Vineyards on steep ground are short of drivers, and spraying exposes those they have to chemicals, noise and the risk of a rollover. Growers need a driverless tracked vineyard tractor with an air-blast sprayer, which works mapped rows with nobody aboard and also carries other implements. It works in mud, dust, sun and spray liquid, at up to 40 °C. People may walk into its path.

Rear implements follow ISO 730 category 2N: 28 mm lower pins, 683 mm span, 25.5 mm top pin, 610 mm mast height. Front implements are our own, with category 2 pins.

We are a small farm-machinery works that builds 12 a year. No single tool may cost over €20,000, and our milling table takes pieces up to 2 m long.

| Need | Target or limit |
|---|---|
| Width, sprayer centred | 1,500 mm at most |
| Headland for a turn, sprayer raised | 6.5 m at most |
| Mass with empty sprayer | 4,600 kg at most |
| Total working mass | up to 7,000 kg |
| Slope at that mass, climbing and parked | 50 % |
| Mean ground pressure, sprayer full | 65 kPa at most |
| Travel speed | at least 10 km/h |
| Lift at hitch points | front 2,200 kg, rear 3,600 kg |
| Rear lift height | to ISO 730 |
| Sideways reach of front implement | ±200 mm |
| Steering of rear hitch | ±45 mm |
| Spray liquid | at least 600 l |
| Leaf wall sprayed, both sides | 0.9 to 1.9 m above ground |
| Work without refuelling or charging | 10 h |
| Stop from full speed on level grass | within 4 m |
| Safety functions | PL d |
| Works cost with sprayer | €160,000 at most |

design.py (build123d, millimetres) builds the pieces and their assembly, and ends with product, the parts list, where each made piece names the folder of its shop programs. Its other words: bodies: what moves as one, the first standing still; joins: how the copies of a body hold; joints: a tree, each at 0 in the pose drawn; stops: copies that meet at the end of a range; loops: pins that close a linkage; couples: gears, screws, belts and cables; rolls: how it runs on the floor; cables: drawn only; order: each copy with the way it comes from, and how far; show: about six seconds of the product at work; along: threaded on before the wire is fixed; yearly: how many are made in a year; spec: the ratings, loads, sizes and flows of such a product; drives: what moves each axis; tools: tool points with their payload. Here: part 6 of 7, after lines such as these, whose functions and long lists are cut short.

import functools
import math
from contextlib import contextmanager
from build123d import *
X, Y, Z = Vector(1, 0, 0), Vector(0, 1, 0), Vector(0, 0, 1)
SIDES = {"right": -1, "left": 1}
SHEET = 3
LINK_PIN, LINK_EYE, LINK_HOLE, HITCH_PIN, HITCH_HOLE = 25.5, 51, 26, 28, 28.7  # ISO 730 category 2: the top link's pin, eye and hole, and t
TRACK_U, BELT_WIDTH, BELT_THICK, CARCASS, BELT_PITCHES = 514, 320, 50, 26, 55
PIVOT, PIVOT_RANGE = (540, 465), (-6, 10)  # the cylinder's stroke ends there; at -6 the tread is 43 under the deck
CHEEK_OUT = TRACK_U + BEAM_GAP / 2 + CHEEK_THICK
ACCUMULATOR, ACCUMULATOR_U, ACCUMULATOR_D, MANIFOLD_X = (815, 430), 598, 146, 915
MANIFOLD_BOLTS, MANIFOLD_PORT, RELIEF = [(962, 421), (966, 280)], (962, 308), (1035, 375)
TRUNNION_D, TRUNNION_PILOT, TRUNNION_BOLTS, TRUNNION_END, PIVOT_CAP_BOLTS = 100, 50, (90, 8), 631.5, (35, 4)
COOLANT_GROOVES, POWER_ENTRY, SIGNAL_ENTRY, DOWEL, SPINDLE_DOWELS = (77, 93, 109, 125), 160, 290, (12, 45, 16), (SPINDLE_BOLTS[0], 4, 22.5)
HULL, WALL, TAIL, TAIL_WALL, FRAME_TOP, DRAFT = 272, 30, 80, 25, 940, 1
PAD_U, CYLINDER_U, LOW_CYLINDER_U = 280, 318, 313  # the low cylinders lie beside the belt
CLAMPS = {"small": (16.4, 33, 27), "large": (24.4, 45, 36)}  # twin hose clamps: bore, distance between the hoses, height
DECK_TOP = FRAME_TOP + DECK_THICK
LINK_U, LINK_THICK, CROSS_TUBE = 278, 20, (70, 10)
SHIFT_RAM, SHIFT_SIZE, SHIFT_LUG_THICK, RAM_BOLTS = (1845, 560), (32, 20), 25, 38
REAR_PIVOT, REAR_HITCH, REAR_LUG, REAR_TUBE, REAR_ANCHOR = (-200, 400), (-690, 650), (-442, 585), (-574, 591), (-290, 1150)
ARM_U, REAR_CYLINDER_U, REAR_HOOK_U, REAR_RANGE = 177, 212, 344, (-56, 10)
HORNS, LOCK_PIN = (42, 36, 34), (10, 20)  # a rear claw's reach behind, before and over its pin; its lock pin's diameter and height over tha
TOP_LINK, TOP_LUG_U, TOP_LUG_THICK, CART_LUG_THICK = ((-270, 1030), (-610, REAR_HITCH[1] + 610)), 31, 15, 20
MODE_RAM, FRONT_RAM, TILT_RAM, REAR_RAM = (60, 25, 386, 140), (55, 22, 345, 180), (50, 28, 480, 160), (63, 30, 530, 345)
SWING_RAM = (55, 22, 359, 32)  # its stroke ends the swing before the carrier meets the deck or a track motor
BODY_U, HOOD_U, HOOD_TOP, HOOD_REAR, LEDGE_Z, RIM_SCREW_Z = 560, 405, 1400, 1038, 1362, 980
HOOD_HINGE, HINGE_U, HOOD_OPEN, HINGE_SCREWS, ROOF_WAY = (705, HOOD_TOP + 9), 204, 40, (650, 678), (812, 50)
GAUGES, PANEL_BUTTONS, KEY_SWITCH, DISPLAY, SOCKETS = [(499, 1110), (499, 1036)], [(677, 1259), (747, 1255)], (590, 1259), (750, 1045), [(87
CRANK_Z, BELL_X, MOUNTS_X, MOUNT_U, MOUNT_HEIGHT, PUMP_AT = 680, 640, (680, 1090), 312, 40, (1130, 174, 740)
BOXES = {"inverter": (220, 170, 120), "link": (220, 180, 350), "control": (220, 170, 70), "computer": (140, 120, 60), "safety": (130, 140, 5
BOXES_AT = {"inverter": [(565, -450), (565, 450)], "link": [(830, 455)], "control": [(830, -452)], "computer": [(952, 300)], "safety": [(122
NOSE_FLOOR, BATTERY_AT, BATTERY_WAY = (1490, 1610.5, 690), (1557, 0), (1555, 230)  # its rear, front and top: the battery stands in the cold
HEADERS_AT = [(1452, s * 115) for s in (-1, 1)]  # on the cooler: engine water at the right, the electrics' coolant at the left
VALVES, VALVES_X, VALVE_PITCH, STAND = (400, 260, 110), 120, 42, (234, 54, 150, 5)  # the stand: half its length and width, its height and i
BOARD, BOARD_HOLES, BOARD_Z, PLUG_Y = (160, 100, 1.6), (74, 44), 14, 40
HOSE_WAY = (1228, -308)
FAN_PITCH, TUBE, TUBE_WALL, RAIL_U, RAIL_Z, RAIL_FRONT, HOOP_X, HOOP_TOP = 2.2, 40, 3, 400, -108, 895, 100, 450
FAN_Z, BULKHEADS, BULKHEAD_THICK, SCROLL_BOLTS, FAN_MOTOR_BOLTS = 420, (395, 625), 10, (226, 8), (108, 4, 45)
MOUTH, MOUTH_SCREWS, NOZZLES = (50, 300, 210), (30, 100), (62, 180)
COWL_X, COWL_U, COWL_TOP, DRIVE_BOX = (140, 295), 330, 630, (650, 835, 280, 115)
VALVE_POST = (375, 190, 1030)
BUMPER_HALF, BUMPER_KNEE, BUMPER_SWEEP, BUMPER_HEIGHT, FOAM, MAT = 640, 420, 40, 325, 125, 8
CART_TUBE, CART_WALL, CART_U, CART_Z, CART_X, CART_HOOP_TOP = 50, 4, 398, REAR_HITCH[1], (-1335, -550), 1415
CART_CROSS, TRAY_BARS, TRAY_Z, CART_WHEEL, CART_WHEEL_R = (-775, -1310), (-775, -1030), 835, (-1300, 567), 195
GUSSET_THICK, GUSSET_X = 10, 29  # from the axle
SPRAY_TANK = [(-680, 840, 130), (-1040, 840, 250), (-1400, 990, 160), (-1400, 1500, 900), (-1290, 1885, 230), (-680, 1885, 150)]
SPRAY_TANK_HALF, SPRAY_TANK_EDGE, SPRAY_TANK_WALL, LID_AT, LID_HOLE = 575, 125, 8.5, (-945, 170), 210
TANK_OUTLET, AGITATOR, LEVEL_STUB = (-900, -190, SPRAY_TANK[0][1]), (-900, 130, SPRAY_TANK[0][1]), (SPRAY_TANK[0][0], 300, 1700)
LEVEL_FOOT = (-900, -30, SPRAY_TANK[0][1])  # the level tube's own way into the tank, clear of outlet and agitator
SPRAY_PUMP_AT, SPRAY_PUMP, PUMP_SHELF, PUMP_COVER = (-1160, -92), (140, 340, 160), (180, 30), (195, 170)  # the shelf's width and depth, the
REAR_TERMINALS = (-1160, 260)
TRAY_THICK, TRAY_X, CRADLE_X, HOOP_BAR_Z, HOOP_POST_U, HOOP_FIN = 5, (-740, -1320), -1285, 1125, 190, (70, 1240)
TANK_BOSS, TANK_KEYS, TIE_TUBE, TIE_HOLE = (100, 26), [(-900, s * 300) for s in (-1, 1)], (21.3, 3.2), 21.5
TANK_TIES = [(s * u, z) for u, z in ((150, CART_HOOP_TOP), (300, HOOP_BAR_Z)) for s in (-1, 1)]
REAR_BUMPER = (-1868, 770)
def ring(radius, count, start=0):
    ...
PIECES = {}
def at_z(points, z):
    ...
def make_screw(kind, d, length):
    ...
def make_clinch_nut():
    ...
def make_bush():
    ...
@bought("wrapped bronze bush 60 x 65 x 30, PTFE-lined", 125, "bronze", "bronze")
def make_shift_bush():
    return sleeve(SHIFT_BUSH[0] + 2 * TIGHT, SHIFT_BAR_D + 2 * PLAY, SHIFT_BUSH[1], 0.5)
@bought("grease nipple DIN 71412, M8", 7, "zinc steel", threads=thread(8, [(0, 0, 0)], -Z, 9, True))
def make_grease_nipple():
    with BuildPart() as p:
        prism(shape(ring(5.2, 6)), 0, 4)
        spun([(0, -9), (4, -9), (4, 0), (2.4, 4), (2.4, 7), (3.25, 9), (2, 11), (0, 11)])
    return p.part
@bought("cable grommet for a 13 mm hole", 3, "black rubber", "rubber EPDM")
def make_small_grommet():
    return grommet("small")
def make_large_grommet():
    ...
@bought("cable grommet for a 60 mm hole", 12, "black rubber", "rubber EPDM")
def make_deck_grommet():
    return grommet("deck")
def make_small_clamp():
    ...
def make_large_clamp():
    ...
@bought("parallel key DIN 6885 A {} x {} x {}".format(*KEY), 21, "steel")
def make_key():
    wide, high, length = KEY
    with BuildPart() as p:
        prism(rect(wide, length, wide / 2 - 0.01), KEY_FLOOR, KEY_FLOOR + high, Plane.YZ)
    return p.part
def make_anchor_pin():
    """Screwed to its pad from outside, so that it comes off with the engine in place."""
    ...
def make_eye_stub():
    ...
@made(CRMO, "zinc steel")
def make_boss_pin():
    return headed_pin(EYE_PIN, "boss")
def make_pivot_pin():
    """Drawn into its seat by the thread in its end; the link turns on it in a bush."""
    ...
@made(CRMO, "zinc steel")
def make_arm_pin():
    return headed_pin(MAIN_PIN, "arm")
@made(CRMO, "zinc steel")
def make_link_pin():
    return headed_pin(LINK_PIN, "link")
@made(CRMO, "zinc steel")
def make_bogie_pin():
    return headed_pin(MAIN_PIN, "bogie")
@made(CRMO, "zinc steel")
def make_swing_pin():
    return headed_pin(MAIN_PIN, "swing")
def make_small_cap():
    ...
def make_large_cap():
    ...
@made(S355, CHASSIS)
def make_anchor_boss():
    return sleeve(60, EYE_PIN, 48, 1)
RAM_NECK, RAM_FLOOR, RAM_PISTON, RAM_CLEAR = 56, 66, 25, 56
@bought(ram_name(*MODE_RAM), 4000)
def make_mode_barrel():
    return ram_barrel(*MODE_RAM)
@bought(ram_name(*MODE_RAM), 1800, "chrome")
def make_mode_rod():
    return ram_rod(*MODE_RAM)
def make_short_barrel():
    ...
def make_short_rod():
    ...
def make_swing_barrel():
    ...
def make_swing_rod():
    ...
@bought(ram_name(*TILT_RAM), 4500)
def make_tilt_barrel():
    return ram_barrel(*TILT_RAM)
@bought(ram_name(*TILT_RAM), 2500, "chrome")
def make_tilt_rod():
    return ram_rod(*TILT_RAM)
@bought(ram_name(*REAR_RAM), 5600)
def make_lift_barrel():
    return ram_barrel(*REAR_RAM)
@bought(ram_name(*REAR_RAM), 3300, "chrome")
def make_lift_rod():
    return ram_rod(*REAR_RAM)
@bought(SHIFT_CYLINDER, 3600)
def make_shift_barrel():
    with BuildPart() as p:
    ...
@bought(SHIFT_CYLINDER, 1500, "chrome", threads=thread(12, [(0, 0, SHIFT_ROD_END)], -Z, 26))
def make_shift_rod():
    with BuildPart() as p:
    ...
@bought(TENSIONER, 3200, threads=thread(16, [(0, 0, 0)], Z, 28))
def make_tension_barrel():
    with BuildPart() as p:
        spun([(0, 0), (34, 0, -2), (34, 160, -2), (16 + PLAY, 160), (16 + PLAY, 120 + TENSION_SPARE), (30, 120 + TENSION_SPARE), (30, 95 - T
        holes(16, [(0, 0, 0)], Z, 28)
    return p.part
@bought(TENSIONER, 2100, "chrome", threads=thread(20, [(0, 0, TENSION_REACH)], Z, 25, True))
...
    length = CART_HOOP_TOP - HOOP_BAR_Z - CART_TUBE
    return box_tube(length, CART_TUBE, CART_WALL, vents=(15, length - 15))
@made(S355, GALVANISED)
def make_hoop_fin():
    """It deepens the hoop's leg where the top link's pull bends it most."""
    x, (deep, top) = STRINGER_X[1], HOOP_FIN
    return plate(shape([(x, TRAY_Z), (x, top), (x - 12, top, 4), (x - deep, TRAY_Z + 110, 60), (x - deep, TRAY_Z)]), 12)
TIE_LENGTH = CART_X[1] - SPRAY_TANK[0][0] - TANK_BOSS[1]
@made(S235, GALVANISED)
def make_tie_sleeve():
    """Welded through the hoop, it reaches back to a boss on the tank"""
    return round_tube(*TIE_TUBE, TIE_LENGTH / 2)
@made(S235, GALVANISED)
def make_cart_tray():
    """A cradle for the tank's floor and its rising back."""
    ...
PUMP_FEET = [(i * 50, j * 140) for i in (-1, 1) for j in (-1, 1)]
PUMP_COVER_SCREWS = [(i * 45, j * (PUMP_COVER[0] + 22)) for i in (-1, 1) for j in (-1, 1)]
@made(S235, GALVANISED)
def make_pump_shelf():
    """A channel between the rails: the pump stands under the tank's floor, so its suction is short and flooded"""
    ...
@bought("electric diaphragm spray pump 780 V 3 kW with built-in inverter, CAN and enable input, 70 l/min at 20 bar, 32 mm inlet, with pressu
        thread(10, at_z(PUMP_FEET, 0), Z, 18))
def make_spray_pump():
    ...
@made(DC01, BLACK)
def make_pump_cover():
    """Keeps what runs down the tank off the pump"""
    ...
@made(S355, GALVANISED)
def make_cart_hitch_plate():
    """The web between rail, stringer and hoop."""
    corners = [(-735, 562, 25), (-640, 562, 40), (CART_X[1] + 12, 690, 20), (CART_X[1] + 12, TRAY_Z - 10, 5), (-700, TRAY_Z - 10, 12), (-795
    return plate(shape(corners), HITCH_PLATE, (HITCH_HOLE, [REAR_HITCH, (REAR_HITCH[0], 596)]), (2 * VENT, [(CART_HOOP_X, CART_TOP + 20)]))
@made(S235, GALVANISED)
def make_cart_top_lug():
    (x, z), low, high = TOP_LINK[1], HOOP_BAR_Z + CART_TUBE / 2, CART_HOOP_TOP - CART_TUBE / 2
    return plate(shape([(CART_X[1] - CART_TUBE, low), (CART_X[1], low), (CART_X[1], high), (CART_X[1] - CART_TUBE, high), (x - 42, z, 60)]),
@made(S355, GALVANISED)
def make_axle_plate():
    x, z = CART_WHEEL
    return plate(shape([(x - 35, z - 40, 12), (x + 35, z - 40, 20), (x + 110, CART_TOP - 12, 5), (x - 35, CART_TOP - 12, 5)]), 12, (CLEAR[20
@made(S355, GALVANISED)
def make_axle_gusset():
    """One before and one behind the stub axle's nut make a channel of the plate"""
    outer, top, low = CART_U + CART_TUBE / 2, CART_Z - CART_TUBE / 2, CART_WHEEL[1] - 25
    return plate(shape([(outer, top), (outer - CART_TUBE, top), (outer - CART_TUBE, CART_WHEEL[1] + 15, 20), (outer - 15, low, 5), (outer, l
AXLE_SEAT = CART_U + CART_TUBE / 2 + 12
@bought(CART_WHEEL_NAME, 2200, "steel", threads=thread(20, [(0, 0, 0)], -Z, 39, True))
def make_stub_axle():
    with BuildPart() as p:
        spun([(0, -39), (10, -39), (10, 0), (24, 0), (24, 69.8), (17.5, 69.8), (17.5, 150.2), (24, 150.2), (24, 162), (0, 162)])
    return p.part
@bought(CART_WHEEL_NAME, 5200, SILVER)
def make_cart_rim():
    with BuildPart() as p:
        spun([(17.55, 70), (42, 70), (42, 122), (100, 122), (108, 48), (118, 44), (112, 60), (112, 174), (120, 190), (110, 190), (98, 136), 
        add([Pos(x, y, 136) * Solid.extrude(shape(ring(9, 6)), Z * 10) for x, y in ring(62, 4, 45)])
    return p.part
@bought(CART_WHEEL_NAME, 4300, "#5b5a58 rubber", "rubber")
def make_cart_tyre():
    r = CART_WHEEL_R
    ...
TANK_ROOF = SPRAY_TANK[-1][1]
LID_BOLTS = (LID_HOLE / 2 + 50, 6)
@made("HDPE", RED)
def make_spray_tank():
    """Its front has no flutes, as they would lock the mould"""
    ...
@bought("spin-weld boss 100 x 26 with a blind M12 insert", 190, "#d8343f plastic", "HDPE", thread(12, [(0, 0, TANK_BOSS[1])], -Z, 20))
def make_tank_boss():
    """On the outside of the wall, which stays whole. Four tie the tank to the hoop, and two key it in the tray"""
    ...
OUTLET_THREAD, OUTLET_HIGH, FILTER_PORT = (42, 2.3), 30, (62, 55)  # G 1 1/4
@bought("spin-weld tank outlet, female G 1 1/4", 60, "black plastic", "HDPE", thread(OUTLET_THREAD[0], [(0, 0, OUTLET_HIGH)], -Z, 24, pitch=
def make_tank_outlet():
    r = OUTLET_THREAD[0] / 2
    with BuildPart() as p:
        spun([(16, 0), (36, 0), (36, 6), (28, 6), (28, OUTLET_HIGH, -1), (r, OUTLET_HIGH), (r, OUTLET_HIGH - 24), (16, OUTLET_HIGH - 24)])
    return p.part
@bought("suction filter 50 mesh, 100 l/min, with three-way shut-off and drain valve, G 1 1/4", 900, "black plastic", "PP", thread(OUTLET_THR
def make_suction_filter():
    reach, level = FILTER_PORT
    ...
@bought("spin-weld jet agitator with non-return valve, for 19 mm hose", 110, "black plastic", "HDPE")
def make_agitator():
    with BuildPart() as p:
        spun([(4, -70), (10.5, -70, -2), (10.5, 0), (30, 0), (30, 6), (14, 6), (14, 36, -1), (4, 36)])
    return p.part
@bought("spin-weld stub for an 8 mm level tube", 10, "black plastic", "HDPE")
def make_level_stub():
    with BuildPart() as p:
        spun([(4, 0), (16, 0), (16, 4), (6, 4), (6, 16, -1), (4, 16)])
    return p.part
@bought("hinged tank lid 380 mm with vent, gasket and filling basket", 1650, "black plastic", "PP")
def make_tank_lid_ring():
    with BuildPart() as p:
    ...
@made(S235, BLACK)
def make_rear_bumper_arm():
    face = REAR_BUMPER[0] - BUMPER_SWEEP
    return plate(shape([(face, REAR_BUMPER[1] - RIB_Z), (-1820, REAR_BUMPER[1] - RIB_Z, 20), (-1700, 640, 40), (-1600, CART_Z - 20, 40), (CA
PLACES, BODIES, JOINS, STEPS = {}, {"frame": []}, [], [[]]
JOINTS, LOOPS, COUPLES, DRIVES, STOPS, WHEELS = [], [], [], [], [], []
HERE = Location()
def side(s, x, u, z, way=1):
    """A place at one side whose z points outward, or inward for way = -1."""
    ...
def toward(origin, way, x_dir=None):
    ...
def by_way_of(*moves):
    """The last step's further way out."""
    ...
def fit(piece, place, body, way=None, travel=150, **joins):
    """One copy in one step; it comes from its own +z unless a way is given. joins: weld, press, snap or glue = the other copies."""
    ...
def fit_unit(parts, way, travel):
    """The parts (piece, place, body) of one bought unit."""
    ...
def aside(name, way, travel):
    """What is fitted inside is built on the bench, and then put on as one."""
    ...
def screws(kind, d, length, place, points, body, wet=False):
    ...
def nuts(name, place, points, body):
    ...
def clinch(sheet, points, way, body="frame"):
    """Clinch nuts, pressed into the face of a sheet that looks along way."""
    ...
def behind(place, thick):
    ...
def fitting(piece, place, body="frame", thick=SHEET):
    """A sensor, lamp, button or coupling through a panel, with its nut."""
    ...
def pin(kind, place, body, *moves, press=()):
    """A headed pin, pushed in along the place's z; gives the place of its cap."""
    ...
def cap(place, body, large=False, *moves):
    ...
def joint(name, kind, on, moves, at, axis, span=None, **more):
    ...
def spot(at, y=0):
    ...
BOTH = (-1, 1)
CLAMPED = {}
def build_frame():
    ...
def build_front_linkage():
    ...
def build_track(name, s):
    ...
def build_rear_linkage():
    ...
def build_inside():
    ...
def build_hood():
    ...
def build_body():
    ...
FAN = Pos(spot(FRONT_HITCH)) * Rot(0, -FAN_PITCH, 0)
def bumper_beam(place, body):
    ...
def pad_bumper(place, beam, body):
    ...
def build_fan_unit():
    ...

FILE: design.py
def build_tank_unit():
    body = "tank unit"
    rail_place = lambda s: toward((CART_X[0], s * CART_U, CART_Z), X, -Z)
    bumper = Pos(spot(REAR_BUMPER)) * Rot(0, 0, 180)
    with aside(body, Z, HORNS[2] + 19):
        rails = [fit("Cart rail", rail_place(-1), body)]
        bars = [fit("Cart bar", toward((x, CART_TUBE / 2 - CART_U, CART_Z), Y, Z), body, Z, weld=rails[0]) for x in CART_CROSS]
        rails.append(fit("Cart rail", rail_place(1), body, Y, weld=bars))
        hoop = fit("Cart hoop", HERE, body, weld=rails)
        cross = lambda x, z, x_dir=X: toward((x, CART_TUBE / 2 - CART_U, z), Y, x_dir)
        stringers, rear_posts = [], []
        for s, rail in zip(BOTH, rails):
            posts = [fit("Cart post", Pos(x, s * CART_U, CART_TOP), body, weld=rail) for x in TRAY_BARS]
            stringers.append(fit("Cart stringer", toward((STRINGER_X[0], s * CART_U, TRAY_Z - CART_TUBE / 2), X, Z), body, Y * s, weld=[hoop, *posts]))
            rear_posts.append(fit("Cradle post", Pos(CRADLE_X, s * CART_U, CART_TOP), body, weld=rail))
            fit("Hoop fin", Pos(0, s * (CART_U + 12), 0), body, -X, weld=[hoop, stringers[-1]])
            fit("Cart hitch plate", Pos(0, s * (CART_U + (CART_TUBE + HITCH_PLATE) / 2), 0), body, Y * s, weld=[rail, hoop, stringers[-1]])
            axle_plate = fit("Axle plate", Pos(0, s * (AXLE_SEAT - 6), 0), body, Y * s, weld=rail)
            for k in BOTH:
                fit("Axle gusset", Pos(CART_WHEEL[0] + k * GUSSET_X, 0, 0) * Rot(0, 0, 90 * s), body, -Z, weld=[rail, axle_plate])
        bearers = [fit("Cart bar", cross(x, TRAY_Z - CART_TUBE / 2), body, Z, weld=stringers) for x in TRAY_BARS]
        slope = cross(CRADLE_X, under_slope(CRADLE_X) - CART_TUBE / 2 / math.cos(TRAY_SLOPE), (math.cos(TRAY_SLOPE), 0, -math.sin(TRAY_SLOPE)))
        bearers.append(fit("Cart bar", slope, body, Z, weld=rear_posts))
        hoop_bar = fit("Hoop bar", cross(CART_HOOP_X, HOOP_BAR_Z), body, X, weld=hoop)
        for s in BOTH:
            fit("Hoop post", Pos(CART_HOOP_X, s * HOOP_POST_U, HOOP_BAR_Z + CART_TUBE / 2), body, X, weld=[hoop, hoop_bar])
            fit("Cart top lug", Pos(0, s * (LINK_EYE + 1 + CART_LUG_THICK) / 2, 0), body, -X, weld=[hoop, hoop_bar])
        for y, z in TANK_TIES:
            fit("Tie sleeve", toward((CART_X[1] - TIE_LENGTH / 2, y, z), X), body, weld=hoop_bar if z == HOOP_BAR_Z else hoop)
        fit("Cart tray", HERE, body, weld=bearers + stringers)
        fit("Pump shelf", HERE, body, -Z, weld=rails)
        with aside("rear bumper", -X, 100):
            beam = bumper_beam(bumper, body)
            arms = [fit("Rear bumper arm", Pos(0, s * 150, 0), body, X, weld=beam) for s in BOTH]
        JOINS.extend([arm, bars[1], "weld"] for arm in arms)
        pad_bumper(bumper, beam[0], body)
        seat = Pos(*SPRAY_PUMP_AT, CART_TOP)
        fit("Spray pump", seat, body, -Y, 520)
        screws("ISO4017", 10, 20, behind(seat, TRAY_THICK), PUMP_FEET, body, wet=True)
        with aside("pump cover", -X, 270):
            cover = fit("Pump cover", seat, body)
            clinch(cover, [(seat * Pos(*at, SHEET)).position for at in PUMP_COVER_SCREWS], Z, body)
        by_way_of(Z * 900)
        screws("ISO4762", 6, 16, behind(seat, TRAY_THICK), PUMP_COVER_SCREWS, body)
        fitting("Junction box", Pos(*REAR_TERMINALS, CART_TOP), body, TRAY_THICK)
        for name, s in SIDES.items():
            place = side(s, CART_WHEEL[0], AXLE_SEAT, CART_WHEEL[1])
            fit_unit([("Stub axle", place, body), ("Cart rim", place, f"{name} tank wheel"), ("Cart tyre", place, f"{name} tank wheel")], Y * s, 40)
            nuts("ISO7040 M20", behind(place, 12), [(0, 0)], body)
        with aside("spray tank", Z, 620):
            shell = fit("Spray tank", HERE, body)
            bosses = [*(((x, y, TANK_FLOOR), -Z) for x, y in TANK_KEYS), *(((SPRAY_TANK[0][0], y, z), X) for y, z in TANK_TIES)]
            for piece, at, way in (("Tank outlet", TANK_OUTLET, -Z), ("Agitator", AGITATOR, -Z), ("Level stub", LEVEL_STUB, X), ("Level stub", LEVEL_FOOT, -Z), *(("Tank boss", *boss) for boss in bosses)):
                fit(piece, toward(at, way), body, travel=80, weld=shell)
        screws("ISO4017", 12, 120, toward((CART_X[1], 0, 0), X, Y), TANK_TIES, body, wet=True)
        fit("Suction filter", toward(Vector(TANK_OUTLET) - Z * OUTLET_HIGH, -Z, -X), body, travel=40)
        lid = Pos(*LID_AT, TANK_ROOF)
        fit("Tank lid ring", lid, body)
        screws("TAPPING", 4.2, 16, lid, at_z(ring(LID_BOLTS[0] * 0.8, LID_BOLTS[1], 30), 5), body)
        for s in BOTH:
            place = side(s, REAR_HITCH[0], CART_U - CART_TUBE / 2, REAR_HITCH[1])
            fit("Rear hitch pin", place, body, Y * -s, 100)
            nuts("ISO7040 M20", place, [(0, 0, REAR_PIN_GRIP)], body)
    by_way_of(-X * 300)
    for k, s in enumerate(BOTH):
        head = (REAR_HITCH[0] + HORNS[1], s * (REAR_HOOK_U + LINK_THICK / 2), REAR_HITCH[1] + LOCK_PIN[1])
        fit("Lock pin", toward(head, X), "rear arms", travel=200, snap=f"Rear hook-{k + 1}")
        by_way_of(Z * 1400)
    cap(pin("link", side(1, TOP_LINK[1][0], -TOP_LUG_U - TOP_LUG_THICK, TOP_LINK[1][1]), body, X * 130, Z * 800), body, False, X * 130, Z * 800)
    joint("rear hitch", "hinge", "rear arms", body, spot(REAR_HITCH), Y)
    LOOPS.append({"between": ["top link", body], "at": list(spot(TOP_LINK[1])), "axis": list(Y)})
    for name, s in SIDES.items():
        joint(f"{name} tank wheel", "hinge", body, f"{name} tank wheel", spot(CART_WHEEL, s * (AXLE_SEAT + 110)), Y)


def lay_out():
    build_frame()
    build_front_linkage()
    for name, s in SIDES.items():
        build_track(name, s)
    build_rear_linkage()
    build_inside()
    build_hood()
    build_body()
    build_fan_unit()
    build_tank_unit()


lay_out()


# ================================================================ cables and hoses
# The ways that they take between their ends, for the left side or for the only one
WAYS = {
    "generator": [(545, 155, 938), (550, 230, 1066), (576, 342, 1199)],
    "link to left": [(598, 470, 1154)],
    "link to right": [(609, 334, 1118), (531, 149, 1131), (521, -147, 1106)],
    "motor power above": [(477, 423, 1166), (464, 328, 1137)],
    "motor power out": [(469, 311, 850), (468, 295, 779)],
    "motor power": [(438, 290, 622), (333, 292, 544), (280, 276, 501), (229, 194, 451)],
    "motor signal above": [(458, 332, 1020), (446, 315, 995)],
    "motor signal": [(432, 303, 875), (256, 269, 707), (222, 207, 608)],
    "cooler fan": [(946, 264, 1092), (1098, 201, 1104), (1229, 147, 1102), (1292, 48, 1091)],
    "outlet": [(993, 215, 1288)],
    "power loop": [(1641, 340, 1099), (1807, 454, 1130), (1959, 487, 1256), (1914, 368, 1564)],
    "power loop on fan": [(140, 266, 1196), (281, 265, 1256)],
    "fan power": [(687, -345, -23), (627, -367, -19), (481, -296, -9), (378, -275, 42), (316, -253, 181), (330, -148, 274)],
    "pump power": [(-682, -484, 887), (-749, -466, 793), (-834, -403, 736), (-857, -292, 746), (-861, -171, 756), (-901, -93, 756), (-1000, -21, 756)],
    "starter": [(1516, 223, 629), (1386, 220, 714), (1034, 200, 941)],
    "key": [(1528, 223, 646), (1343, -85, 751), (1079, -227, 946), (925, -388, 1034), (795, -495, 1066)],
    "supply": [(620, -385, 1116)],
    "computer supply": [(706, -28, 1094), (715, 112, 1057)],
    "valve loom": [(798, -324, 1000), (741, -322, 1007), (629, -328, 1023), (580, -306, 1039), (425, -92, 1170), (331, -55, 1274)],
    "coil relay": [(838, -300, 1020), (775, -283, 1030), (690, -235, 1050), (668, -60, 1080), (692, 125, 1085), (785, 280, 1100)],
    "stop across": [(1175, -169, 831), (1256, -125, 829), (1295, -63, 825), (1295, 61, 818), (1261, 120, 819), (1166, 176, 829)],
    "stop up": [(1182, 149, 880), (1286, 187, 1030), (1326, 283, 1122)],
    "stop loop": [(1618, 322, 1149), (1793, 422, 1168), (1970, 423, 1296), (1903, 334, 1631)],
    "stop loop on fan": [(198, 225, 1268), (349, 228, 1289)],
    "front strip": [(378, 283, 829), (426, 303, 730), (505, 323, 637), (654, 332, 529), (800, 288, 448), (971, 101, 314), (998, 17, 210), (1004, -5, 41)],
    "stop to roof": [(1310, 293, 1174), (1224, 258, 1241), (1127, 233, 1276), (1039, 224, 1282), (927, 210, 1268), (784, 112, 1289)],
    "stop in hood": [(970, 76, 1435), (1105, 104, 1404), (1185, 126, 1375), (1326, 180, 1319), (1413, 228, 1315)],
    "stop hood": [(1413, 124, 1363), (1400, -157, 1322)],
    "stop console": [(-114, 50, 1488), (27, 28, 1406), (296, 8, 1313), (551, 25, 1298), (739, 33, 1351)],
    "stop from hood": [(984, -19, 1444), (1106, -76, 1406), (1179, -111, 1374), (1311, -179, 1318), (1410, -231, 1311)],
    "stop rear": [(-134, -31, 1521), (24, -118, 1328), (202, -138, 1135), (241, -128, 1002), (230, -131, 931), (172, -195, 895), (34, -289, 915)],
    "rear strip": [(-1281, 243, 696), (-1411, 188, 714), (-1698, 63, 752), (-1820, 14, 764)],
    "stop link": [(1132, 257, 1075), (713, 137, 1026), (468, 11, 1025), (286, -102, 989), (180, -91, 883)],
    "stop engine": [(900, 271, 1062)],
    "bus": [(830, -293, 1003), (778, -274, 1006), (687, -275, 1021)],
    "bus left": [(615, 101, 1034)],
    "bus link": [(674, 282, 1050), (729, 266, 1053), (773, 286, 1047)],
    "bus panel": [(675, -429, 1127)],
    "bus engine": [(1034, 295, 1093)],
    "bus valves": [(577, -284, 1023), (547, -229, 1050), (526, -199, 1071), (459, -117, 1148), (430, -90, 1188), (409, -77, 1220), (394, -69, 1239), (300, -20, 1338)],
    "bus front": [(1021, 177, 1340), (1261, 316, 1265), (1332, 311, 1118)],
    "front loom": [(787, 67, 1337)],
    "front loom in hood": [(960, 20, 1435), (1100, 5, 1428), (1230, 0, 1355), (1480, 0, 1250), (1600, 0, 1285), (1725, -5, 1375)],
    "rear loom": [(766, 322, 1264), (649, 312, 1337), (64, 274, 1393)],
    "top camera": [(-285, 5, 1603)],
    "console": [(-195, 50, 1570), (-125, 15, 1510)],
    "receiver": [(-294, 55, 1669), (-294, -55, 1669)],
    "under receiver": [(-246, -35, 1636)],
    "horn": [(-200, 55, 1662), (-200, -205, 1662)],
    "lamp": [(1715, 26, 1380), (1605, 7, 1300), (1560, 75, 1240)],
    "front pod": [(1805, 85, 1425)],
    "rear pod": [(-250, 290, 1630)],
    "satellite": [(-246, 290, 1620), (-241, 400, 1630)],
    "rear camera": [(-215, 290, 1610)],
    "bus loop": [(1636, 331, 1124), (1798, 439, 1149), (1960, 463, 1280), (1902, 337, 1592)],
    "bus loop on fan": [(166, 240, 1230), (319, 240, 1278)],
    "section loom": [(424, 67, 1081), (432, -77, 1062)],
    "fan control": [(233, 196, 939), (296, -20, 678), (323, -237, 353), (401, -277, 178), (470, -296, 124), (737, -337, 41)],
    "canopy": [(621, -235, 993), (735, -213, 969), (819, -154, 951)],
    "fuel": [(559, 266, 1005), (642, 268, 1017), (722, 251, 1020), (765, 215, 1020)],
    "fuel return": [(750, 242, 1041), (583, 266, 1077), (502, 263, 1103)],
    "suction": [(581, -220, 970), (658, -197, 930), (823, -176, 784)],
    "pressure": [(1001, -172, 870), (889, -167, 901), (743, -149, 923), (624, -99, 958), (504, -24, 1037), (416, 18, 1110)],
    "oil to cooler": [(1150, -222, 871)],
    "oil return": [(455, -147, 1084), (439, -131, 1005), (465, -188, 925)],
    "top hose": [(1311, 97, 1153)],
    "coolant up": [(1015, 175, 913), (904, 172, 1017), (728, 127, 1067), (643, -11, 1068)],
    "coolant to generator": [(1023, 178, 591), (940, 190, 515), (831, 208, 471), (615, 221, 453), (522, 188, 490)],
    "coolant to inverter": [(587, 163, 854), (571, 194, 940), (564, 225, 989), (563, 271, 1022)],
    "coolant to link": [(631, 398, 1140)],
    "cooler": [(1111, 174, 897), (1188, 182, 1006), (1281, 204, 1066)],
    "upper gauge": [(511, -375, 1118), (517, -294, 1128), (514, -224, 1142), (490, -140, 1163), (437, -79, 1181)],
    "lower gauge": [(508, -463, 1153), (519, -255, 1104), (504, -173, 1110), (448, -93, 1145)],
    "right coolant flow": [(961, 170, 741), (929, 229, 839), (891, 227, 873), (708, 137, 887), (497, -29, 982)],
    "coolant flow down": [(348, 286, 625), (287, 280, 553), (224, 255, 474)],
    "right coolant return": [(913, 141, 927), (879, 143, 987), (808, 152, 1011), (718, 141, 947), (616, 35, 903), (499, -86, 895), (431, -166, 895), (419, -195, 885)],
    "coolant return down": [(304, 285, 613), (268, 268, 564), (214, 217, 471)],
    "mode": [(797, 288, 635), (831, 300, 499), (862, 309, 360), (892, 312, 314)],
    "front lift": [(1050, 295, 765), (1128, 301, 775), (1211, 307, 803), (1248, 311, 778)],
    "front tilt": [(1050, 286, 789), (1149, 287, 770), (1271, 299, 734), (1369, 312, 742)],
    "rear lift": [(-57, 63, 1293), (-200, 110, 1328), (-361, 159, 1296), (-452, 198, 1193)],
    "tension": [(185, 57, 1275), (290, 73, 1240), (372, 84, 1149), (438, 91, 993), (439, 93, 844), (424, 103, 628), (469, 144, 521), (517, 195, 476)],
    "tension outside": [(570, 678, 475), (740, 650, 530), (895, 615, 555)],
    "left coolant flow": [(633, 203, 744), (483, 145, 854)],
    "left coolant return": [(895, 214, 732), (622, 214, 730), (462, 148, 847)],
    "swing": [(57, 77, 1039), (57, 34, 996)],
    "shift": [(160, 20, 1318), (298, 30, 1334), (438, 54, 1288), (652, 118, 1232), (795, 173, 1223), (946, 214, 1226), (1270, 240, 1242), (1429, 271, 1214), (1505, 297, 1173)],
    "shift loop": [(1583, 289, 1106), (1659, 254, 956), (1677, 217, 706), (1665, 138, 571), (1635, -45, 457), (1666, -122, 468), (1710, -125, 509)],
    "shift on mast": [(1745, -22, 552)],
    "level tube": [(-884, -10, 769), (-844, 37, 746), (-750, 134, 778), (-680, 209, 908), (-628, 253, 1517), (-605, 284, 1648)],
    "spray on tank": [(-965, -250, 717), (-777, -279, 715), (-581, -301, 743), (-540, -308, 806)],
    "spray under deck": [(60, -298, 837), (250, -292, 892), (400, -290, 907)],
    "spray on deck": [(1294, -306, 1057)],
    "spray loop": [(1644, -335, 1116), (1805, -442, 1150), (1993, -466, 1276), (1982, -347, 1577), (2074, -253, 1678)],
    "low right": [(457, -387, 949), (442, -421, 795), (413, -415, 719), (374, -407, 656), (338, -409, 608), (244, -452, 437)],
    "middle right": [(363, -349, 1117), (312, -420, 1050), (319, -457, 940)],
    "low left": [(413, -107, 1003), (393, -14, 941), (374, 85, 858), (343, 177, 757), (318, 369, 677), (245, 482, 377)],
    "middle left": [(450, -123, 1114), (457, 3, 1135), (414, 240, 1159), (288, 418, 995)],
    "top right": [(420, -256, 1285), (505, -283, 1308), (598, -294, 1287)],
    "top left": [(430, -189, 1325), (395, -59, 1377), (378, 132, 1346), (434, 252, 1303)],
    "fan supply": [(333, 192, 847), (326, 52, 837), (325, -139, 844), (328, -236, 765), (333, -279, 500), (345, -308, 202), (406, -329, 40), (495, -344, -25), (583, -359, -45), (697, -375, -38), (751, -345, -29)],
    "rear outlet above": [(709, 115, 1047), (631, -150, 1025)],
    "rear outlet": [(470, -339, 858), (365, -360, 849), (155, -327, 888)],
    "pump loop": [(-337, -323, 906), (-393, -431, 1077), (-519, -509, 1132), (-635, -507, 1012)],
    "earth": [(1489, 187, 621), (1376, 150, 720)],
    "safety supply": [(1105, 249, 1095)],
    "rear stop loop": [(-335, -323, 951), (-386, -445, 1127), (-523, -531, 1165), (-648, -519, 1019)],
    "rear stop": [(-707, -499, 893), (-773, -473, 777), (-817, -403, 719), (-831, -323, 700), (-834, -218, 695), (-843, -100, 698), (-919, 128, 702), (-1010, 221, 697)],
    "safety relay": [(1050, 285, 1083)],
    "safety front": [(1299, 279, 1071)],
    "safety to roof": [(954, 207, 1279), (891, 124, 1326), (783, 81, 1356)],
    "safety in hood": [(963, 47, 1436), (1097, 35, 1410), (1231, 25, 1360), (1482, 8, 1263), (1603, 10, 1289), (1678, 0, 1369), (1701, 0, 1459)],
    "safety rear": [(1096, 242, 1147), (910, 274, 1197), (765, 318, 1245), (631, 311, 1311), (420, 288, 1375), (68, 242, 1403), (-142, 160, 1492)],
    "safe speed": [(1077, 268, 1061), (910, 228, 1055), (761, 245, 1063), (691, 279, 1059)],
    "safe speed across": [(590, -234, 1051)],
    "right front radar": [(369, 338, 472), (448, 296, 140), (838, 284, 13), (871, -36, -27)],
    "left front radar": [(383, 293, 799), (382, 288, 499), (419, 285, 163), (491, 289, 59), (663, 305, -18), (884, 341, -33), (989, 372, -7)],
    "right rear radar": [(-1307, 150, 699), (-1431, -18, 716), (-1469, -62, 722), (-1662, -244, 757), (-1757, -321, 787)],
    "left rear radar": [(-1299, 298, 700), (-1413, 313, 718), (-1620, 348, 755), (-1722, 369, 784)],
    "bus computer": [(905, 218, 1145)],
    "fan resolver": [(656, -344, 46), (567, -338, 69), (500, -318, 97), (417, -290, 165), (339, -243, 322), (322, -204, 385)],
    "oil down": [(443, -15, 1075), (463, -18, 976), (414, -113, 887), (450, -200, 870)],
    "oil from cooler": [(1150, -222, 908)],
    "engine fill": [(1328, -139, 1159), (1277, -71, 1094)],
    "engine vent": [(1271, -57, 1278)],
    "electrics fill": [(1285, 165, 1126)],
    "electrics vent": [(1104, 202, 1351)],
    "coolant flow out": [(417, 295, 811)],
    "coolant return out": [(396, 297, 812)],
    "left mode above": [(40, 112, 1043), (149, 112, 1018), (200, 112, 988)],
    "mode out": [(218, 140, 864), (243, 222, 765), (304, 289, 696), (402, 309, 667), (480, 308, 663), (601, 294, 671)],
    "front lift out": [(231, 138, 879), (256, 247, 803), (333, 306, 779), (460, 313, 775)],
    "front tilt out": [(249, 152, 877), (273, 256, 832), (319, 300, 819), (444, 323, 812), (533, 302, 812)],
    "bypass": [(-1008, -114, 711), (-956, -15, 697), (-925, 64, 711), (-906, 114, 749)],
    "rear spray loop": [(-571, -305, 1013), (-494, -301, 1072), (-394, -301, 1029), (-331, -301, 865)],
    "spray along hull": [(999, -295, 902), (1139, -305, 897)],
}
CABLES = []
ORANGE, DARK, GREY = "#f07818 plastic", "black rubber", "#9a9c9e plastic"
CARRIAGE, CART = "front carriage", "tank unit"


def way(name, s=1, body="frame", frame=HERE):
    return [(body, (frame * Pos(x, s * y, z)).position) for x, y, z in WAYS[name]]


def plug(at, out, body="frame", frame=HERE, straight=35):
    """An end, and the straight that leads away from it."""
    return [(body, (frame * Pos(Vector(at) + Vector(out) * run)).position) for run in (0, straight)]

def stud(piece, k=0, body="frame"):
    """Where a fitting's lead leaves it."""
    return plug(PIECES[piece]["threads"][0]["to"], -Z, body, PLACES[piece][k], 20)


def port(kind, size, k, body):
    return plug((size[0] / 2 + 21, 0, RAM_FLOOR + 15), X, f"{body} barrel", PLACES[f"{kind} barrel"][k])


def cable(d, finish, start, *rest):
    *ways, end = rest
    stations = [*start, *(station for leg in ways for station in leg), *end[::-1]]
    runs = [(b[1] - a[1]).normalized() for a, b in zip(stations, stations[1:])]
    headings = [runs[0], runs[0], *((a + b).normalized() for a, b in zip(runs[1:], runs[2:-1])), runs[-1], runs[-1]]
    headings = [held[0] * math.copysign(1, held[0].dot(free)) if held else free for (_, _, *held), free in zip(stations, headings)]  # a hole or clamp sets its own
    CABLES.append({"d": d, "finish": finish, "through": [[body, [round(v, 1) for v in at], [round(v, 3) for v in heading]] for (body, at, *_), heading in zip(stations, headings)]})


def box_face(kind, k, along, high, straight=35):
    """A socket on the side of a box that looks toward the engine."""
    x, y = BOXES_AT[kind][k]
    inward = Y * -math.copysign(1, y)
    return plug(Vector(x + along, y, DECK_TOP + high) + inward * BOXES[kind][1] / 2, inward, straight=straight)


def box_top(kind, along, across_box, k=0):
    x, y = BOXES_AT[kind][k]
    return plug((x + along, y + across_box, DECK_TOP + BOXES[kind][2]), Z, straight=20)


def board_socket(k):
    (x, y), = BOXES_AT["control"]
    x, wall = x + CASE_WAYS[k], y + BOXES["control"][1] / 2
    return [*plug((x, y + PLUG_Y, DECK_TOP + BOARD_Z + BOARD[2] + 1), Z, straight=2), *through((x, wall + 2, DECK_TOP + CASE_WAY_Z), Y, 10)]


def junction(k, out, along):
    """A socket on one face of a junction box, some way along that face."""
    middle = (PLACES["Junction box"][k] * Pos(0, 0, JUNCTION[2] / 2)).position
    return plug(middle + out * abs(out.dot(Vector(JUNCTION))) / 2 + (X if out.Y else Y) * along, out, ("hood", "frame", CART)[k], straight=15)


def valve_port(section, y, under=False):
    """A port on top of one of the eight sections, or under it."""
    return plug((VALVES_X + (section - 3.5) * VALVE_PITCH, y, STAND_TOP + (8 if under else VALVES[2])), -Z if under else Z, straight=15)


def valve_inlet(y, high):
    return plug((VALVES_X + VALVES[0] / 2, y, STAND_TOP + high), X, straight=25)


def through(at, heading, reach=12, body="frame"):
    """Where a line passes a hole."""
    along = Vector(heading).normalized()
    return [(body, Vector(at) + along * run, along) for run in (-reach, reach)]


def clamped(line, s, hose):
    """Through a line's clamps on the hull: hose 1 is the upper or front one of the two, and -1 the other."""
    stations = []
    for size, place in CLAMPED[line, s]:
        (_, apart, high), along = CLAMPS[size], place.x_axis.direction
        middle = (place * Pos(0, 0, high / 2)).position + (X if abs(along.Z) > 0.5 else Z) * hose * apart / 2
        stations += [("frame", middle + along * run, along) for run in (-15, 15)]
    return stations


def from_battery(name, x, y, high):
    """From a terminal at its left end down through the nose's floor."""
    terminal = (BATTERY_WAY[0] + 2 * x, BOXES["battery"][0] / 2, NOSE_FLOOR[2] + high)
    hole = Vector(BATTERY_WAY[0] + x, BATTERY_WAY[1] + y, NOSE_FLOOR[2])
    return [*plug(terminal, Y, straight=5), *(("frame", hole + Z * run, -Z) for run in (8, -8)), *way(name)]


def header_stub(k, y, high):
    x, middle = HEADERS_AT[k]
    return plug((x - BOXES["header"][1] / 2, middle + y, COOLER_Z[1] + SHEET + high), -X, straight=15)


def socket(piece, k=0):
    """The tractor's end of a coupling."""
    return plug((0, 0, -36), -Z, "frame", PLACES[piece][k], 10)


def coupled(piece, k=0):
    """The implement's end of it."""
    return plug((0, 0, 80), Z, "frame", PLACES[piece][k], 10)


def on_fan(name):
    return way(name, 1, CARRIAGE, FAN)


def sprayer_box(x, y, z, out):
    """A gland on the fan unit's box, from the middle of its back."""
    return plug(Vector(VALVE_POST) + (x, TUBE / 2 + y, z), out, CARRIAGE, FAN, 20)


def section_valves(x, y, z, out):
    return plug((VALVE_POST[0] + x, -VALVE_POST[1] - TUBE / 2 - y, VALVE_POST[2] + z), out, CARRIAGE, FAN, 20)


def fan_inverter(k):
    """A gland at its right end, and the way out through its cover."""
    end = BOXES["fan"][0] / 2
    return plug(spot(DRIVE_BOX_WAYS[k][1], -end), -Y, CARRIAGE, FAN, DRIVE_BOX[2] + 8 - end)


def pump_port(y, high, straight=15):
    """At the spray pump's front."""
    return plug((SPRAY_PUMP[0] / 2 - 1, y, high), X, CART, PLACES["Spray pump"][0], straight)


def roof_way(x, y):
    return through((ROOF_WAY[0] + x, ROOF_WAY[1] + y, HOOD_TOP - 1), (1, 0, 1), 8)


def wire_power():
    cable(20, ORANGE, plug((545, 86, 829), (0, 0.5, 0.87)), way("generator"), plug((720, 410, 1245), -X))
    cable(14, ORANGE, plug((720, 470, 1180), -X), way("link to left"), box_top("inverter", 0, 20, 1))
    cable(14, ORANGE, plug((720, 385, 1110), -X), way("link to right"), box_face("inverter", 0, -20, 85))
    for k, (name, s) in enumerate(SIDES.items()):
        unit, motor = f"{name} track frame", PLACES["Motor jacket"][k]
        cable(20, ORANGE, box_top("inverter", -80, s * 30, k), way("motor power above", s), through((470, s * 323, FRAME_TOP), -Z), way("motor power out", s),
              clamped("motor", s, -1), way("motor power", s), plug((96, 0, POWER_ENTRY), X, unit, motor, 60))
        cable(10, DARK, box_face("inverter", k, -102, 80, 12), way("motor signal above", s), through((453, s * 310, FRAME_TOP), -Z), way("motor signal", s), plug((27, 0, SIGNAL_ENTRY), X, unit, motor, 105))
    cable(8, ORANGE, box_face("link", 0, 90, 140), way("cooler fan"), plug((COOLER_X[0] - 98, 0, sum(COOLER_Z) / 2 + 60), Z, straight=15))
    cable(18, DARK, box_face("link", 0, 40, 300), way("outlet"), socket("Power coupling"))
    cable(18, DARK, coupled("Power coupling"), way("power loop"), on_fan("power loop on fan"), sprayer_box(-30, 55, 85, Z))
    cable(24, GREY, sprayer_box(-40, 25, -85, -Z), on_fan("fan supply"), fan_inverter(1))
    cable(24, GREY, fan_inverter(0), on_fan("fan power"), plug((330, -83, FAN_Z - 83), (0, -0.7, -0.7), CARRIAGE, FAN, 20))
    cable(12, DARK, box_face("link", 0, -30, 200), way("rear outlet above"), through((487, -311, FRAME_TOP), -Z), way("rear outlet"), socket("Power coupling", 1))
    cable(12, DARK, coupled("Power coupling", 1), way("pump loop"), way("pump power", 1, CART), pump_port(90, 82))
    cable(12, "red plastic", from_battery("starter", 7, -5, 65), plug((900, 165, 845), Z))
    cable(12, DARK, from_battery("earth", -7, -5, 65), plug((1200, 150, 700), X, straight=15))
    cable(7, "red plastic", from_battery("key", 0, 8, 100), stud("Key switch"))
    cable(7, "red plastic", stud("Key switch"), way("supply"), board_socket(0))
    cable(7, "red plastic", stud("Key switch"), way("computer supply"), box_top("computer", -50, -45))
    cable(7, "red plastic", box_top("computer", 50, -45), way("safety supply"), box_top("safety", -45, -45))
    cable(8, "copper", plug((800, -BLOCK_U, 700), -Y, straight=20), plug((800, WALL - HULL, 710), Y, straight=20))  # the engine's bond to the frame


def wire_signals():
    hood = lambda name, s=1: way(name, s, "hood")
    strip = lambda k, body: plug((FOAM + BUMPER_SWEEP - MAT, 0, 0), -X, body, PLACES["Switch strip"][k], FOAM)
    cable(10, DARK, board_socket(1), way("valve loom"), valve_port(7, -50))
    cable(6, DARK, board_socket(2), way("coil relay"), box_face("link", 0, -25, 160))
    cable(6, DARK, stud("Large stop", 0), way("stop across"), stud("Large stop", 1))
    cable(6, DARK, stud("Large stop", 1), way("stop up"), socket("Stop coupling", 0))
    cable(6, DARK, coupled("Stop coupling", 0), way("stop loop"), on_fan("stop loop on fan"), sprayer_box(35, 20, 85, Z))
    cable(6, DARK, sprayer_box(-15, 65, -85, -Z), on_fan("front strip"), strip(0, CARRIAGE))
    cable(6, DARK, socket("Stop coupling", 0), way("stop to roof"), roof_way(0, 17), hood("stop in hood"), stud("Stop button", 1, "hood"))
    cable(6, DARK, stud("Stop button", 1, "hood"), hood("stop hood"), stud("Stop button", 0, "hood"))
    cable(6, DARK, stud("Stop button", 2), way("stop console"), roof_way(0, -17), hood("stop from hood"), stud("Stop button", 0, "hood"))
    cable(6, DARK, stud("Stop button", 2), way("stop rear"), socket("Stop coupling", 1))
    cable(10, DARK, coupled("Stop coupling", 1), way("rear stop loop"), way("rear stop", 1, CART), junction(2, X, 0))
    cable(6, DARK, junction(2, -X, 0), way("rear strip", 1, CART), strip(1, CART))
    cable(8, DARK, box_top("safety", -45, -15), way("stop link"), socket("Stop coupling", 1))
    cable(6, DARK, box_top("safety", -45, 15), way("safety relay"), box_face("link", 0, 100, 200))
    cable(6, DARK, box_top("safety", 0, 0), way("safety front"), socket("Stop coupling", 0))
    cable(6, DARK, box_top("safety", -15, -45), way("safety to roof"), roof_way(-16, 8), hood("safety in hood"), junction(0, -X, 0))
    cable(6, DARK, box_top("safety", 15, -45), way("safety rear"), junction(1, -Z, 22))
    cable(6, DARK, box_top("safety", -45, 45), way("safe speed"), box_face("inverter", 1, 100, 105))
    cable(6, DARK, box_face("inverter", 1, 25, 105), way("safe speed across"), box_face("inverter", 0, 25, 105))
    for k, name in enumerate(SIDES):
        cable(5, DARK, sprayer_box(12 * k, 72, -85, -Z), on_fan(f"{name} front radar"), stud("Safety radar", k, CARRIAGE))
        cable(5, DARK, junction(2, -X, 30 * BOTH[k]), way(f"{name} rear radar", 1, CART), stud("Safety radar", 3 - k, CART))
    cable(6, DARK, box_face("link", 0, 60, 110), way("stop engine"), plug((960, 100, 1100), Y, straight=20))
    for a, name, b in ((board_socket(3), "bus", box_face("inverter", 0, 80, 90)), (box_top("computer", -50, 45), "bus computer", box_face("link", 0, 10, 130)),
                       (box_face("inverter", 0, 50, 90), "bus left", box_face("inverter", 1, 50, 90)), (box_face("inverter", 1, 80, 90), "bus link", box_face("link", 0, -40, 95)),
                       (box_top("inverter", 80, 40), "bus panel", stud("Display", 0)), (box_top("computer", 50, 45), "bus engine", plug((1100, 100, 1110), Y)),
                       (box_face("inverter", 0, 20, 70), "bus valves", valve_port(7, -20)), (box_face("link", 0, 80, 270), "bus front", socket("Bus coupling"))):
        cable(8, DARK, a, way(name), b)
    panel = [stud("Display"), stud("Service socket", 1), stud("Service socket", 0), stud("Push button", 1), stud("Push button", 0)]
    for a, b in zip(panel, panel[1:]):
        cable(5, DARK, a, b)
    cable(14, DARK, box_top("computer", 15, 9), way("front loom"), roof_way(0, 0), hood("front loom in hood"), junction(0, -Z, 0))
    cable(14, DARK, box_top("computer", 50, -27), way("rear loom"), junction(1, -Z, 0))
    cable(5, DARK, junction(0, X, 0), stud("Safety camera", 0, "hood"))
    cable(5, DARK, junction(1, -Z, -40), way("top camera"), through(CAMERA_WAY, Z, 6), stud("Safety camera", 3))
    cable(5, DARK, junction(1, -Z, -22), way("console"), stud("Display", 1))
    cable(6, DARK, junction(1, -X, -30), way("receiver"), plug((-RECEIVER[0] / 2, -30, RECEIVER[2] / 2), -X, "frame", PLACES["Radio receiver"][0], 10))
    cable(5, DARK, junction(1, X, -30), way("horn"), plug((HORN[0] / 2, 0, HORN[1] / 2), X, "frame", PLACES["Horn"][0], 10))
    for k, s in enumerate(BOTH):
        cable(5, DARK, junction(0, -Z, s * 18), hood("lamp", s), stud("Work lamp", k, "hood"))
        cable(5, DARK, junction(0, -Z, s * 33), stud("Side camera", k, "hood"))
        cable(5, DARK, junction(0, -Z, s * 48), hood("front pod", s), stud("Antenna pod", k, "hood"))
        for along, (name, piece, number) in zip((-12, 0, 12), (("rear pod", "Antenna pod", k + 2), ("satellite", "Satellite antenna", k), ("rear camera", "Safety camera", k + 1))):
            dip = way("under receiver", frame=Pos(along, 0, 0)) if s < 0 else []
            cable(5, DARK, junction(1, Y * s, along), dip, way(name, s), stud(piece, number))
    cable(12, DARK, coupled("Bus coupling"), way("bus loop"), on_fan("bus loop on fan"), sprayer_box(5, 30, 85, Z))
    cable(8, DARK, sprayer_box(45, 0, 60, -Y), on_fan("section loom"), section_valves(60, 0, 25, Y))
    cable(8, DARK, sprayer_box(-65, 20, -50, -X), on_fan("fan control"), fan_inverter(3))
    cable(8, DARK, fan_inverter(2), on_fan("fan resolver"), plug((315, -118, FAN_Z), -Y, CARRIAGE, FAN, 20))
    cable(5, DARK, section_valves(100, 25, -25, X), on_fan("canopy"), plug((850, -45, 945), -Y, CARRIAGE, FAN, 20))


def lay_hoses():
    stub = lambda piece, k=0: plug((0, 0, 18), Z, "frame", PLACES[piece][k], 10)
    pump_side = lambda x, s, out: plug(Vector(x, s * PUMP_AT[1], PUMP_AT[2]) + out * 42, out, straight=20)
    coolant_port = lambda y, z: plug((PUMP_AT[0] - 110, PUMP_AT[1] + y, PUMP_AT[2] + z), -X, straight=15)
    cooler = lambda y, z: plug((COOLER_X[0], y, z), -X, straight=15)
    cable(14, DARK, stub("Suction stub", 1), way("fuel"), plug((780, 130, 1020), Y))
    cable(12, DARK, plug((830, 130, 1025), Y), way("fuel return"), stub("Hose stub"))
    cable(42, DARK, stub("Suction stub"), way("suction"), plug((PUMP_AT[0] - 140, -PUMP_AT[1], PUMP_AT[2]), -X))
    cable(18, DARK, pump_side(1040, -1, Z), way("pressure"), valve_inlet(30, 40))
    cable(22, DARK, valve_inlet(-30, 40), way("oil down"), clamped("oil", -1, -1), way("oil to cooler"), cooler(-228, 865))
    cable(22, DARK, plug((0, -34, 58), -Y, "frame", PLACES["Oil filter"][0], 10), way("oil return"), clamped("oil", -1, 1), way("oil from cooler"), cooler(-228, 910))
    for k, (name, inlet, top) in enumerate((("engine", plug((1230, -60, 1085), X, straight=10), plug((1200, -30, 1180), Z, straight=10)),
                                            ("electrics", pump_side(1068, 1, Z), box_top("link", 70, -70)))):
        cable(16, DARK, header_stub(k, -30, 25), way(f"{name} fill"), inlet)
        cable(8, DARK, header_stub(k, 30, 150), way(f"{name} vent"), top)
    for s in BOTH:  # charge air at the right, engine water at the left
        cable(32, DARK, plug((1230, s * 80, 1158), X, straight=10), way("top hose", s), cooler(s * 115, 1148))
        cable(32, DARK, cooler(s * 200, 790), plug((1200, s * 190, 780), X, straight=15))
    cable(16, DARK, pump_side(1045, 1, Z), way("coolant up"), box_face("inverter", 0, 100, 95))
    cable(16, DARK, pump_side(1050, 1, -Z), way("coolant to generator"), plug((490, 122, 559), (0, 0.7, -0.7), straight=10))
    cable(16, DARK, plug((590, 122, 801), (0, 0.7, 0.7), straight=20), way("coolant to inverter"), box_face("inverter", 1, 0, 85))
    cable(16, DARK, box_top("inverter", 40, -52, 1), way("coolant to link"), plug((720, 400, 1160), -X, straight=10))
    cable(16, DARK, pump_side(1090, 1, Z), way("cooler"), cooler(232, 1085))
    cable(5, DARK, stud("Gauge", 0), way("upper gauge"), valve_inlet(-50, 95))
    cable(5, DARK, plug(spot(GAUGES[1], 13 - BODY_U), Z), way("lower gauge"), valve_inlet(-60, 75))
    for k, (name, s) in enumerate(SIDES.items()):
        unit, (x, z) = f"{name} track frame", FRAME_WAYS[0]
        for line, port_z, j in zip(("flow", "return"), COOLANT_PORTS, BOTH):
            cable(16, DARK, coolant_port(s * 16, j * 16), way(f"{name} coolant {line}"), through((x - j * 9, s * (HULL - WALL / 2), z), (-0.1, s, -0.6), WALL / 2), way(f"coolant {line} out", s),
                  clamped("coolant", s, -j), way(f"coolant {line} down", s), plug((JACKET_FLAT[0] + 22, 0, port_z), X, unit, PLACES["Motor jacket"][k], 10))
        for slot, (line, section, clamps, hose, cylinder) in enumerate((("mode", (5, 1)[k], "mode", 1, port("Mode", MODE_RAM, k, f"{name} mode ram")),
                                                                        ("front lift", 6, "front", -1, port("Short", FRONT_RAM, k, f"{name} front ram")),
                                                                        ("front tilt", 7, "front", 1, port("Tilt", TILT_RAM, k, "front tilt" if s > 0 else "right tilt ram"))), -1):
            cable(14, DARK, valve_port(section, s * 112, True), way("left mode above") if section == 1 else [], through((230 + 16 * slot, s * 112, DECK_TOP), -Z, 6), way(f"{line} out", s),
                  clamped(clamps, s, hose), way(line, s), cylinder)
        cable(14, DARK, valve_port(0, s * 50), way("rear lift", s), port("Lift", REAR_RAM, k, f"{name} rear ram"))
        cable(12, DARK, valve_port(4, s * 50), way("tension", s), [("frame", spot(PIVOT, s * u)) for u in (HULL - WALL, PAD_U, TRUNNION_END - 30, TRUNNION_END + 8)],
              way("tension outside", s, unit), plug((950, s * ACCUMULATOR_U, 470), Z, unit, straight=25))
        for x, z in ring(45, 12, 165)[:2]:  # to the relief valve and back
            cable(10, "zinc steel", plug((982, s * 590, RELIEF[1] + z), X, unit, straight=2), plug((RELIEF[0] + x, s * 590, RELIEF[1] + z), -X, unit, straight=2))
        cable(10, "zinc steel", plug(spot(MANIFOLD_PORT, s * CHEEK_OUT), Y * -s, unit, straight=8), plug(spot(MANIFOLD_PORT, s * (TRACK_U + 31)), Y * s, unit, straight=8))
    cable(14, DARK, valve_port(2, 90, True), way("swing"), port("Swing", SWING_RAM, 0, "swing ram"))
    cable(14, DARK, valve_port(3, 20), way("shift"), way("shift loop"), way("shift on mast", 1, "front mast"), plug((SHIFT_RAM[0] - SHIFT_SIZE[0] / 2 - 5, 0, SHIFT_RAM[1]), -X, "front mast"))

    on_cart = lambda piece, k, at, out: plug(at, out, CART, PLACES[piece][k], 5)
    cable(8, "clear", on_cart("Level stub", 1, (0, 0, 16), Z), way("level tube", 1, CART), on_cart("Level stub", 0, (0, 0, 16), Z))
    cable(42, GREY, on_cart("Suction filter", 0, (FILTER_PORT[0], 0, FILTER_PORT[1]), X), pump_port(TANK_OUTLET[1] - SPRAY_PUMP_AT[1], TANK_FLOOR - OUTLET_HIGH - FILTER_PORT[1] - CART_TOP))
    cable(24, GREY, pump_port(-50, 42), way("bypass", 1, CART), on_cart("Agitator", 0, (0, 0, 36), Z))
    cable(24, GREY, pump_port(-146, 42), way("spray on tank", 1, CART), way("rear spray loop"), coupled("Hose coupling", 1))
    cable(24, DARK, socket("Hose coupling", 1), way("spray under deck"), clamped("spray", -1, 1), way("spray along hull"), through((*HOSE_WAY, DECK_TOP), (1, 0, 1.2)), way("spray on deck"), socket("Hose coupling", 0))
    cable(24, DARK, coupled("Hose coupling", 0), way("spray loop"), section_valves(-22, 25, 25, -X))
    outlets = {"low right": (80, 50, -20, -Y), "middle right": (8, 47, 100, -Y), "low left": (45, 0, -10, Y), "middle left": (72, 4, 80, Y), "top right": (8, 26, 150, Z), "top left": (72, 26, 165, Z)}
    for place, (name, outlet) in zip(PLACES["Spray bar"], outlets.items()):
        level = math.copysign(120, place.y_axis.direction.Z) * (-1 if "top" in name else 1)
        cable(11, DARK, section_valves(*outlet), on_fan(name), plug((-MOUTH[0] / 2 - 58, level, NOZZLES[1]), -X, CARRIAGE, place))


# Supply rails and what hangs on them:
#   780 V DC, 160 A, from the generator through the link unit's rectifier and contactors: two inverters (60 A, 120 A peak; 16 mm2), each with the
#     power cable (4 x 10 mm2) and the brake and resolver cable of its track motor; the cooler's fan (4 A fuse); the front outlet (63 A fuse; 10 mm2), through
#     its coupling and the sprayer's box (32 A fuse) to the fan's inverter and motor; and the rear outlet (6 A fuse; 1.5 mm2, with CAN and enable) to the spray pump.
#     The link floats, under an insulation monitor; each of its cables has a screen and an earth core. The inverters feed the brakes (24 V, 3.7 A).
#   24 V (28.8 V on charge), 30 Ah, from the battery and the alternator (80 A): the starter (400 A fuse, 50 mm2), and through a 15 A fuse and the key switch
#     (2 x 2.5 mm2) the computer with its sensors and lamps (6 A), the safety controller with the radars (1 A) and the valve board (7 A fuse of its own).
#   Valve board: eight low-side outputs of 0.36 A enable the valve block's sections (from the rear: rear lift, left pivot, swing, shift, tension, right pivot, front lift, tilt).
#     CAN, with 24 V for their logic, runs from it to the panel, the inverters, the valve block, the link unit, the computer and the engine, and
#     with the link unit's enable line through the front coupling and the sprayer's box to the fan's inverter and the section valves with the canopy sensor.
#   Computer: a loom to each junction box (front: cameras, antennas, lamps; rear: cameras, antennas, display, horn).
#   Safety controller: a cable of its own to both junction boxes for the four safety cameras and, at the rear, the radio control's receiver, a safety bus through both stop couplings for the two radars on each bumper,
#     two channels to each inverter for safe stop and safely limited speed, and its relay outputs in the stop circuit.
#     A person within 5 m of a bumper, or a radar that is missing or blind, holds the tracks to 0.3 m/s; one within 1.5 m stops them. On descents steeper than 10 % each of these stops them. With no implement the cameras do the same.
#     With 0.2 s of delay and 3 m/s2 on grass, the machine stops in 2.8 m from 3.5 m/s. From 0.3 m/s a switch strip (0.1 s) stops it in 45 of the foam's 111 mm.
#   Stop circuit, two channels of 24 V 30 mA, out and back in one cable: both large stops, the front coupling with the front switch strip, both hood stops,
#     the console's stop, the rear coupling with the rear switch strip and the safety controller's contacts in series, fed and read by the link unit's safety relay.
#     That opens the contactors, the inverters' safe torque off, the sprayer's enable line and, by a 6 A contact and a cable of its own (2 x 1 mm2),
#     the valve board's coil supply, and stops the engine; the brakes fall in. The radio control's stop acts through the safety controller.
#   Oil: tank, strainer, pump, valve block, cooler, return filter, tank; the hoses to the cooler are clamped low in the tub, under the turbocharger's shield.
#   Coolant: engine and electrics each have a header tank, with a fill line to the pump's inlet and a vent line from the highest point.
#   Spray: tank, valve and suction filter, pump with regulator, pressure hose to the front, pressure filter, section valves, nozzles;
#     what the regulator spills goes straight to the agitator. The implements' lines hang in loops that are long enough for the linkages' whole travel.
#   A cylinder's two hoses and its sensor's wire are drawn as one line, and so are the coolant's flow and return at the cooler, the generator,
#     the inverters and the link unit
wire_power()
wire_signals()
lay_hoses()

if __name__ == "__main__":
    assembly = Compound(children=[
        *[place * make_main_frame() for place in PLACES["Main frame"]],  # Main frame
        *[place * make_anchor_pin() for place in PLACES["Anchor pin"]],  # Anchor pin
        *[place * make_screw("ISO4762", 12, 30) for place in PLACES["Cap screw M12x30"]],  # Cap screw M12x30
        *[place * make_trunnion() for place in PLACES["Trunnion"]],  # Trunnion
        *[place * make_screw("ISO4762", 16, 50) for place in PLACES["Cap screw M16x50"]],  # Cap screw M16x50
        *[place * make_large_stop() for place in PLACES["Large stop"]],  # Large stop
        *[place * make_small_clamp() for place in PLACES["Small clamp"]],  # Small clamp
        *[place * make_screw("ISO4762", 8, 40) for place in PLACES["Cap screw M8x40"]],  # Cap screw M8x40
        *[place * make_large_clamp() for place in PLACES["Large clamp"]],  # Large clamp
        *[place * make_screw("ISO4762", 8, 50) for place in PLACES["Cap screw M8x50"]],  # Cap screw M8x50
        *[place * make_bush() for place in PLACES["Bush"]],  # Bush
        *[place * make_nose() for place in PLACES["Nose"]],  # Nose
        *[place * make_clinch_nut() for place in PLACES["Clinch nut"]],  # Clinch nut
        *[place * make_nose_floor() for place in PLACES["Nose floor"]],  # Nose floor
        *[place * make_large_grommet() for place in PLACES["Large grommet"]],  # Large grommet
        *[place * make_socket_plate() for place in PLACES["Socket plate"]],  # Socket plate
        *[place * make_hose_coupling() for place in PLACES["Hose coupling"]],  # Hose coupling
        *[place * make_coupling_nut() for place in PLACES["Coupling nut"]],  # Coupling nut
        *[place * make_power_coupling() for place in PLACES["Power coupling"]],  # Power coupling
        *[place * make_bus_coupling() for place in PLACES["Bus coupling"]],  # Bus coupling
        *[place * make_stop_coupling() for place in PLACES["Stop coupling"]],  # Stop coupling
        *[place * make_panel_nut() for place in PLACES["Panel nut"]],  # Panel nut
        *[place * make_cooler_pack() for place in PLACES["Cooler pack"]],  # Cooler pack
        *[place * make_battery() for place in PLACES["Battery"]],  # Battery
        *[place * make_screw("ISO4762", 6, 16) for place in PLACES["Cap screw M6x16"]],  # Cap screw M6x16
        *[place * make_cooler_baffle() for place in PLACES["Cooler baffle"]],  # Cooler baffle
        *[place * make_screw("ISO7380", 6, 10) for place in PLACES["Button screw M6x10"]],  # Button screw M6x10
        *[place * make_header_tank() for place in PLACES["Header tank"]],  # Header tank
        *[place * make_nose_grille() for place in PLACES["Nose grille"]],  # Nose grille
        *[place * make_screw("ISO7380", 8, 16) for place in PLACES["Button screw M8x16"]],  # Button screw M8x16
        *[place * make_nose_plate() for place in PLACES["Nose plate"]],  # Nose plate
        *[place * make_link_tube() for place in PLACES["Link tube"]],  # Link tube
        *[place * make_front_link() for place in PLACES["Front link"]],  # Front link
        *[place * make_eye_stub() for place in PLACES["Eye stub"]],  # Eye stub
        *[place * make_pivot_pin() for place in PLACES["Pivot pin"]],  # Pivot pin
        *[place * make_large_cap() for place in PLACES["Large cap"]],  # Large cap
        *[place * make_screw("ISO4762", 12, 25) for place in PLACES["Cap screw M12x25"]],  # Cap screw M12x25
        *[place * make_short_barrel() for place in PLACES["Short barrel"]],  # Short barrel
        *[place * make_short_rod() for place in PLACES["Short rod"]],  # Short rod
        *[place * make_swing_barrel() for place in PLACES["Swing barrel"]],  # Swing barrel
        *[place * make_swing_rod() for place in PLACES["Swing rod"]],  # Swing rod
        *[place * make_small_cap() for place in PLACES["Small cap"]],  # Small cap
        *[place * make_screw("ISO4762", 10, 25) for place in PLACES["Cap screw M10x25"]],  # Cap screw M10x25
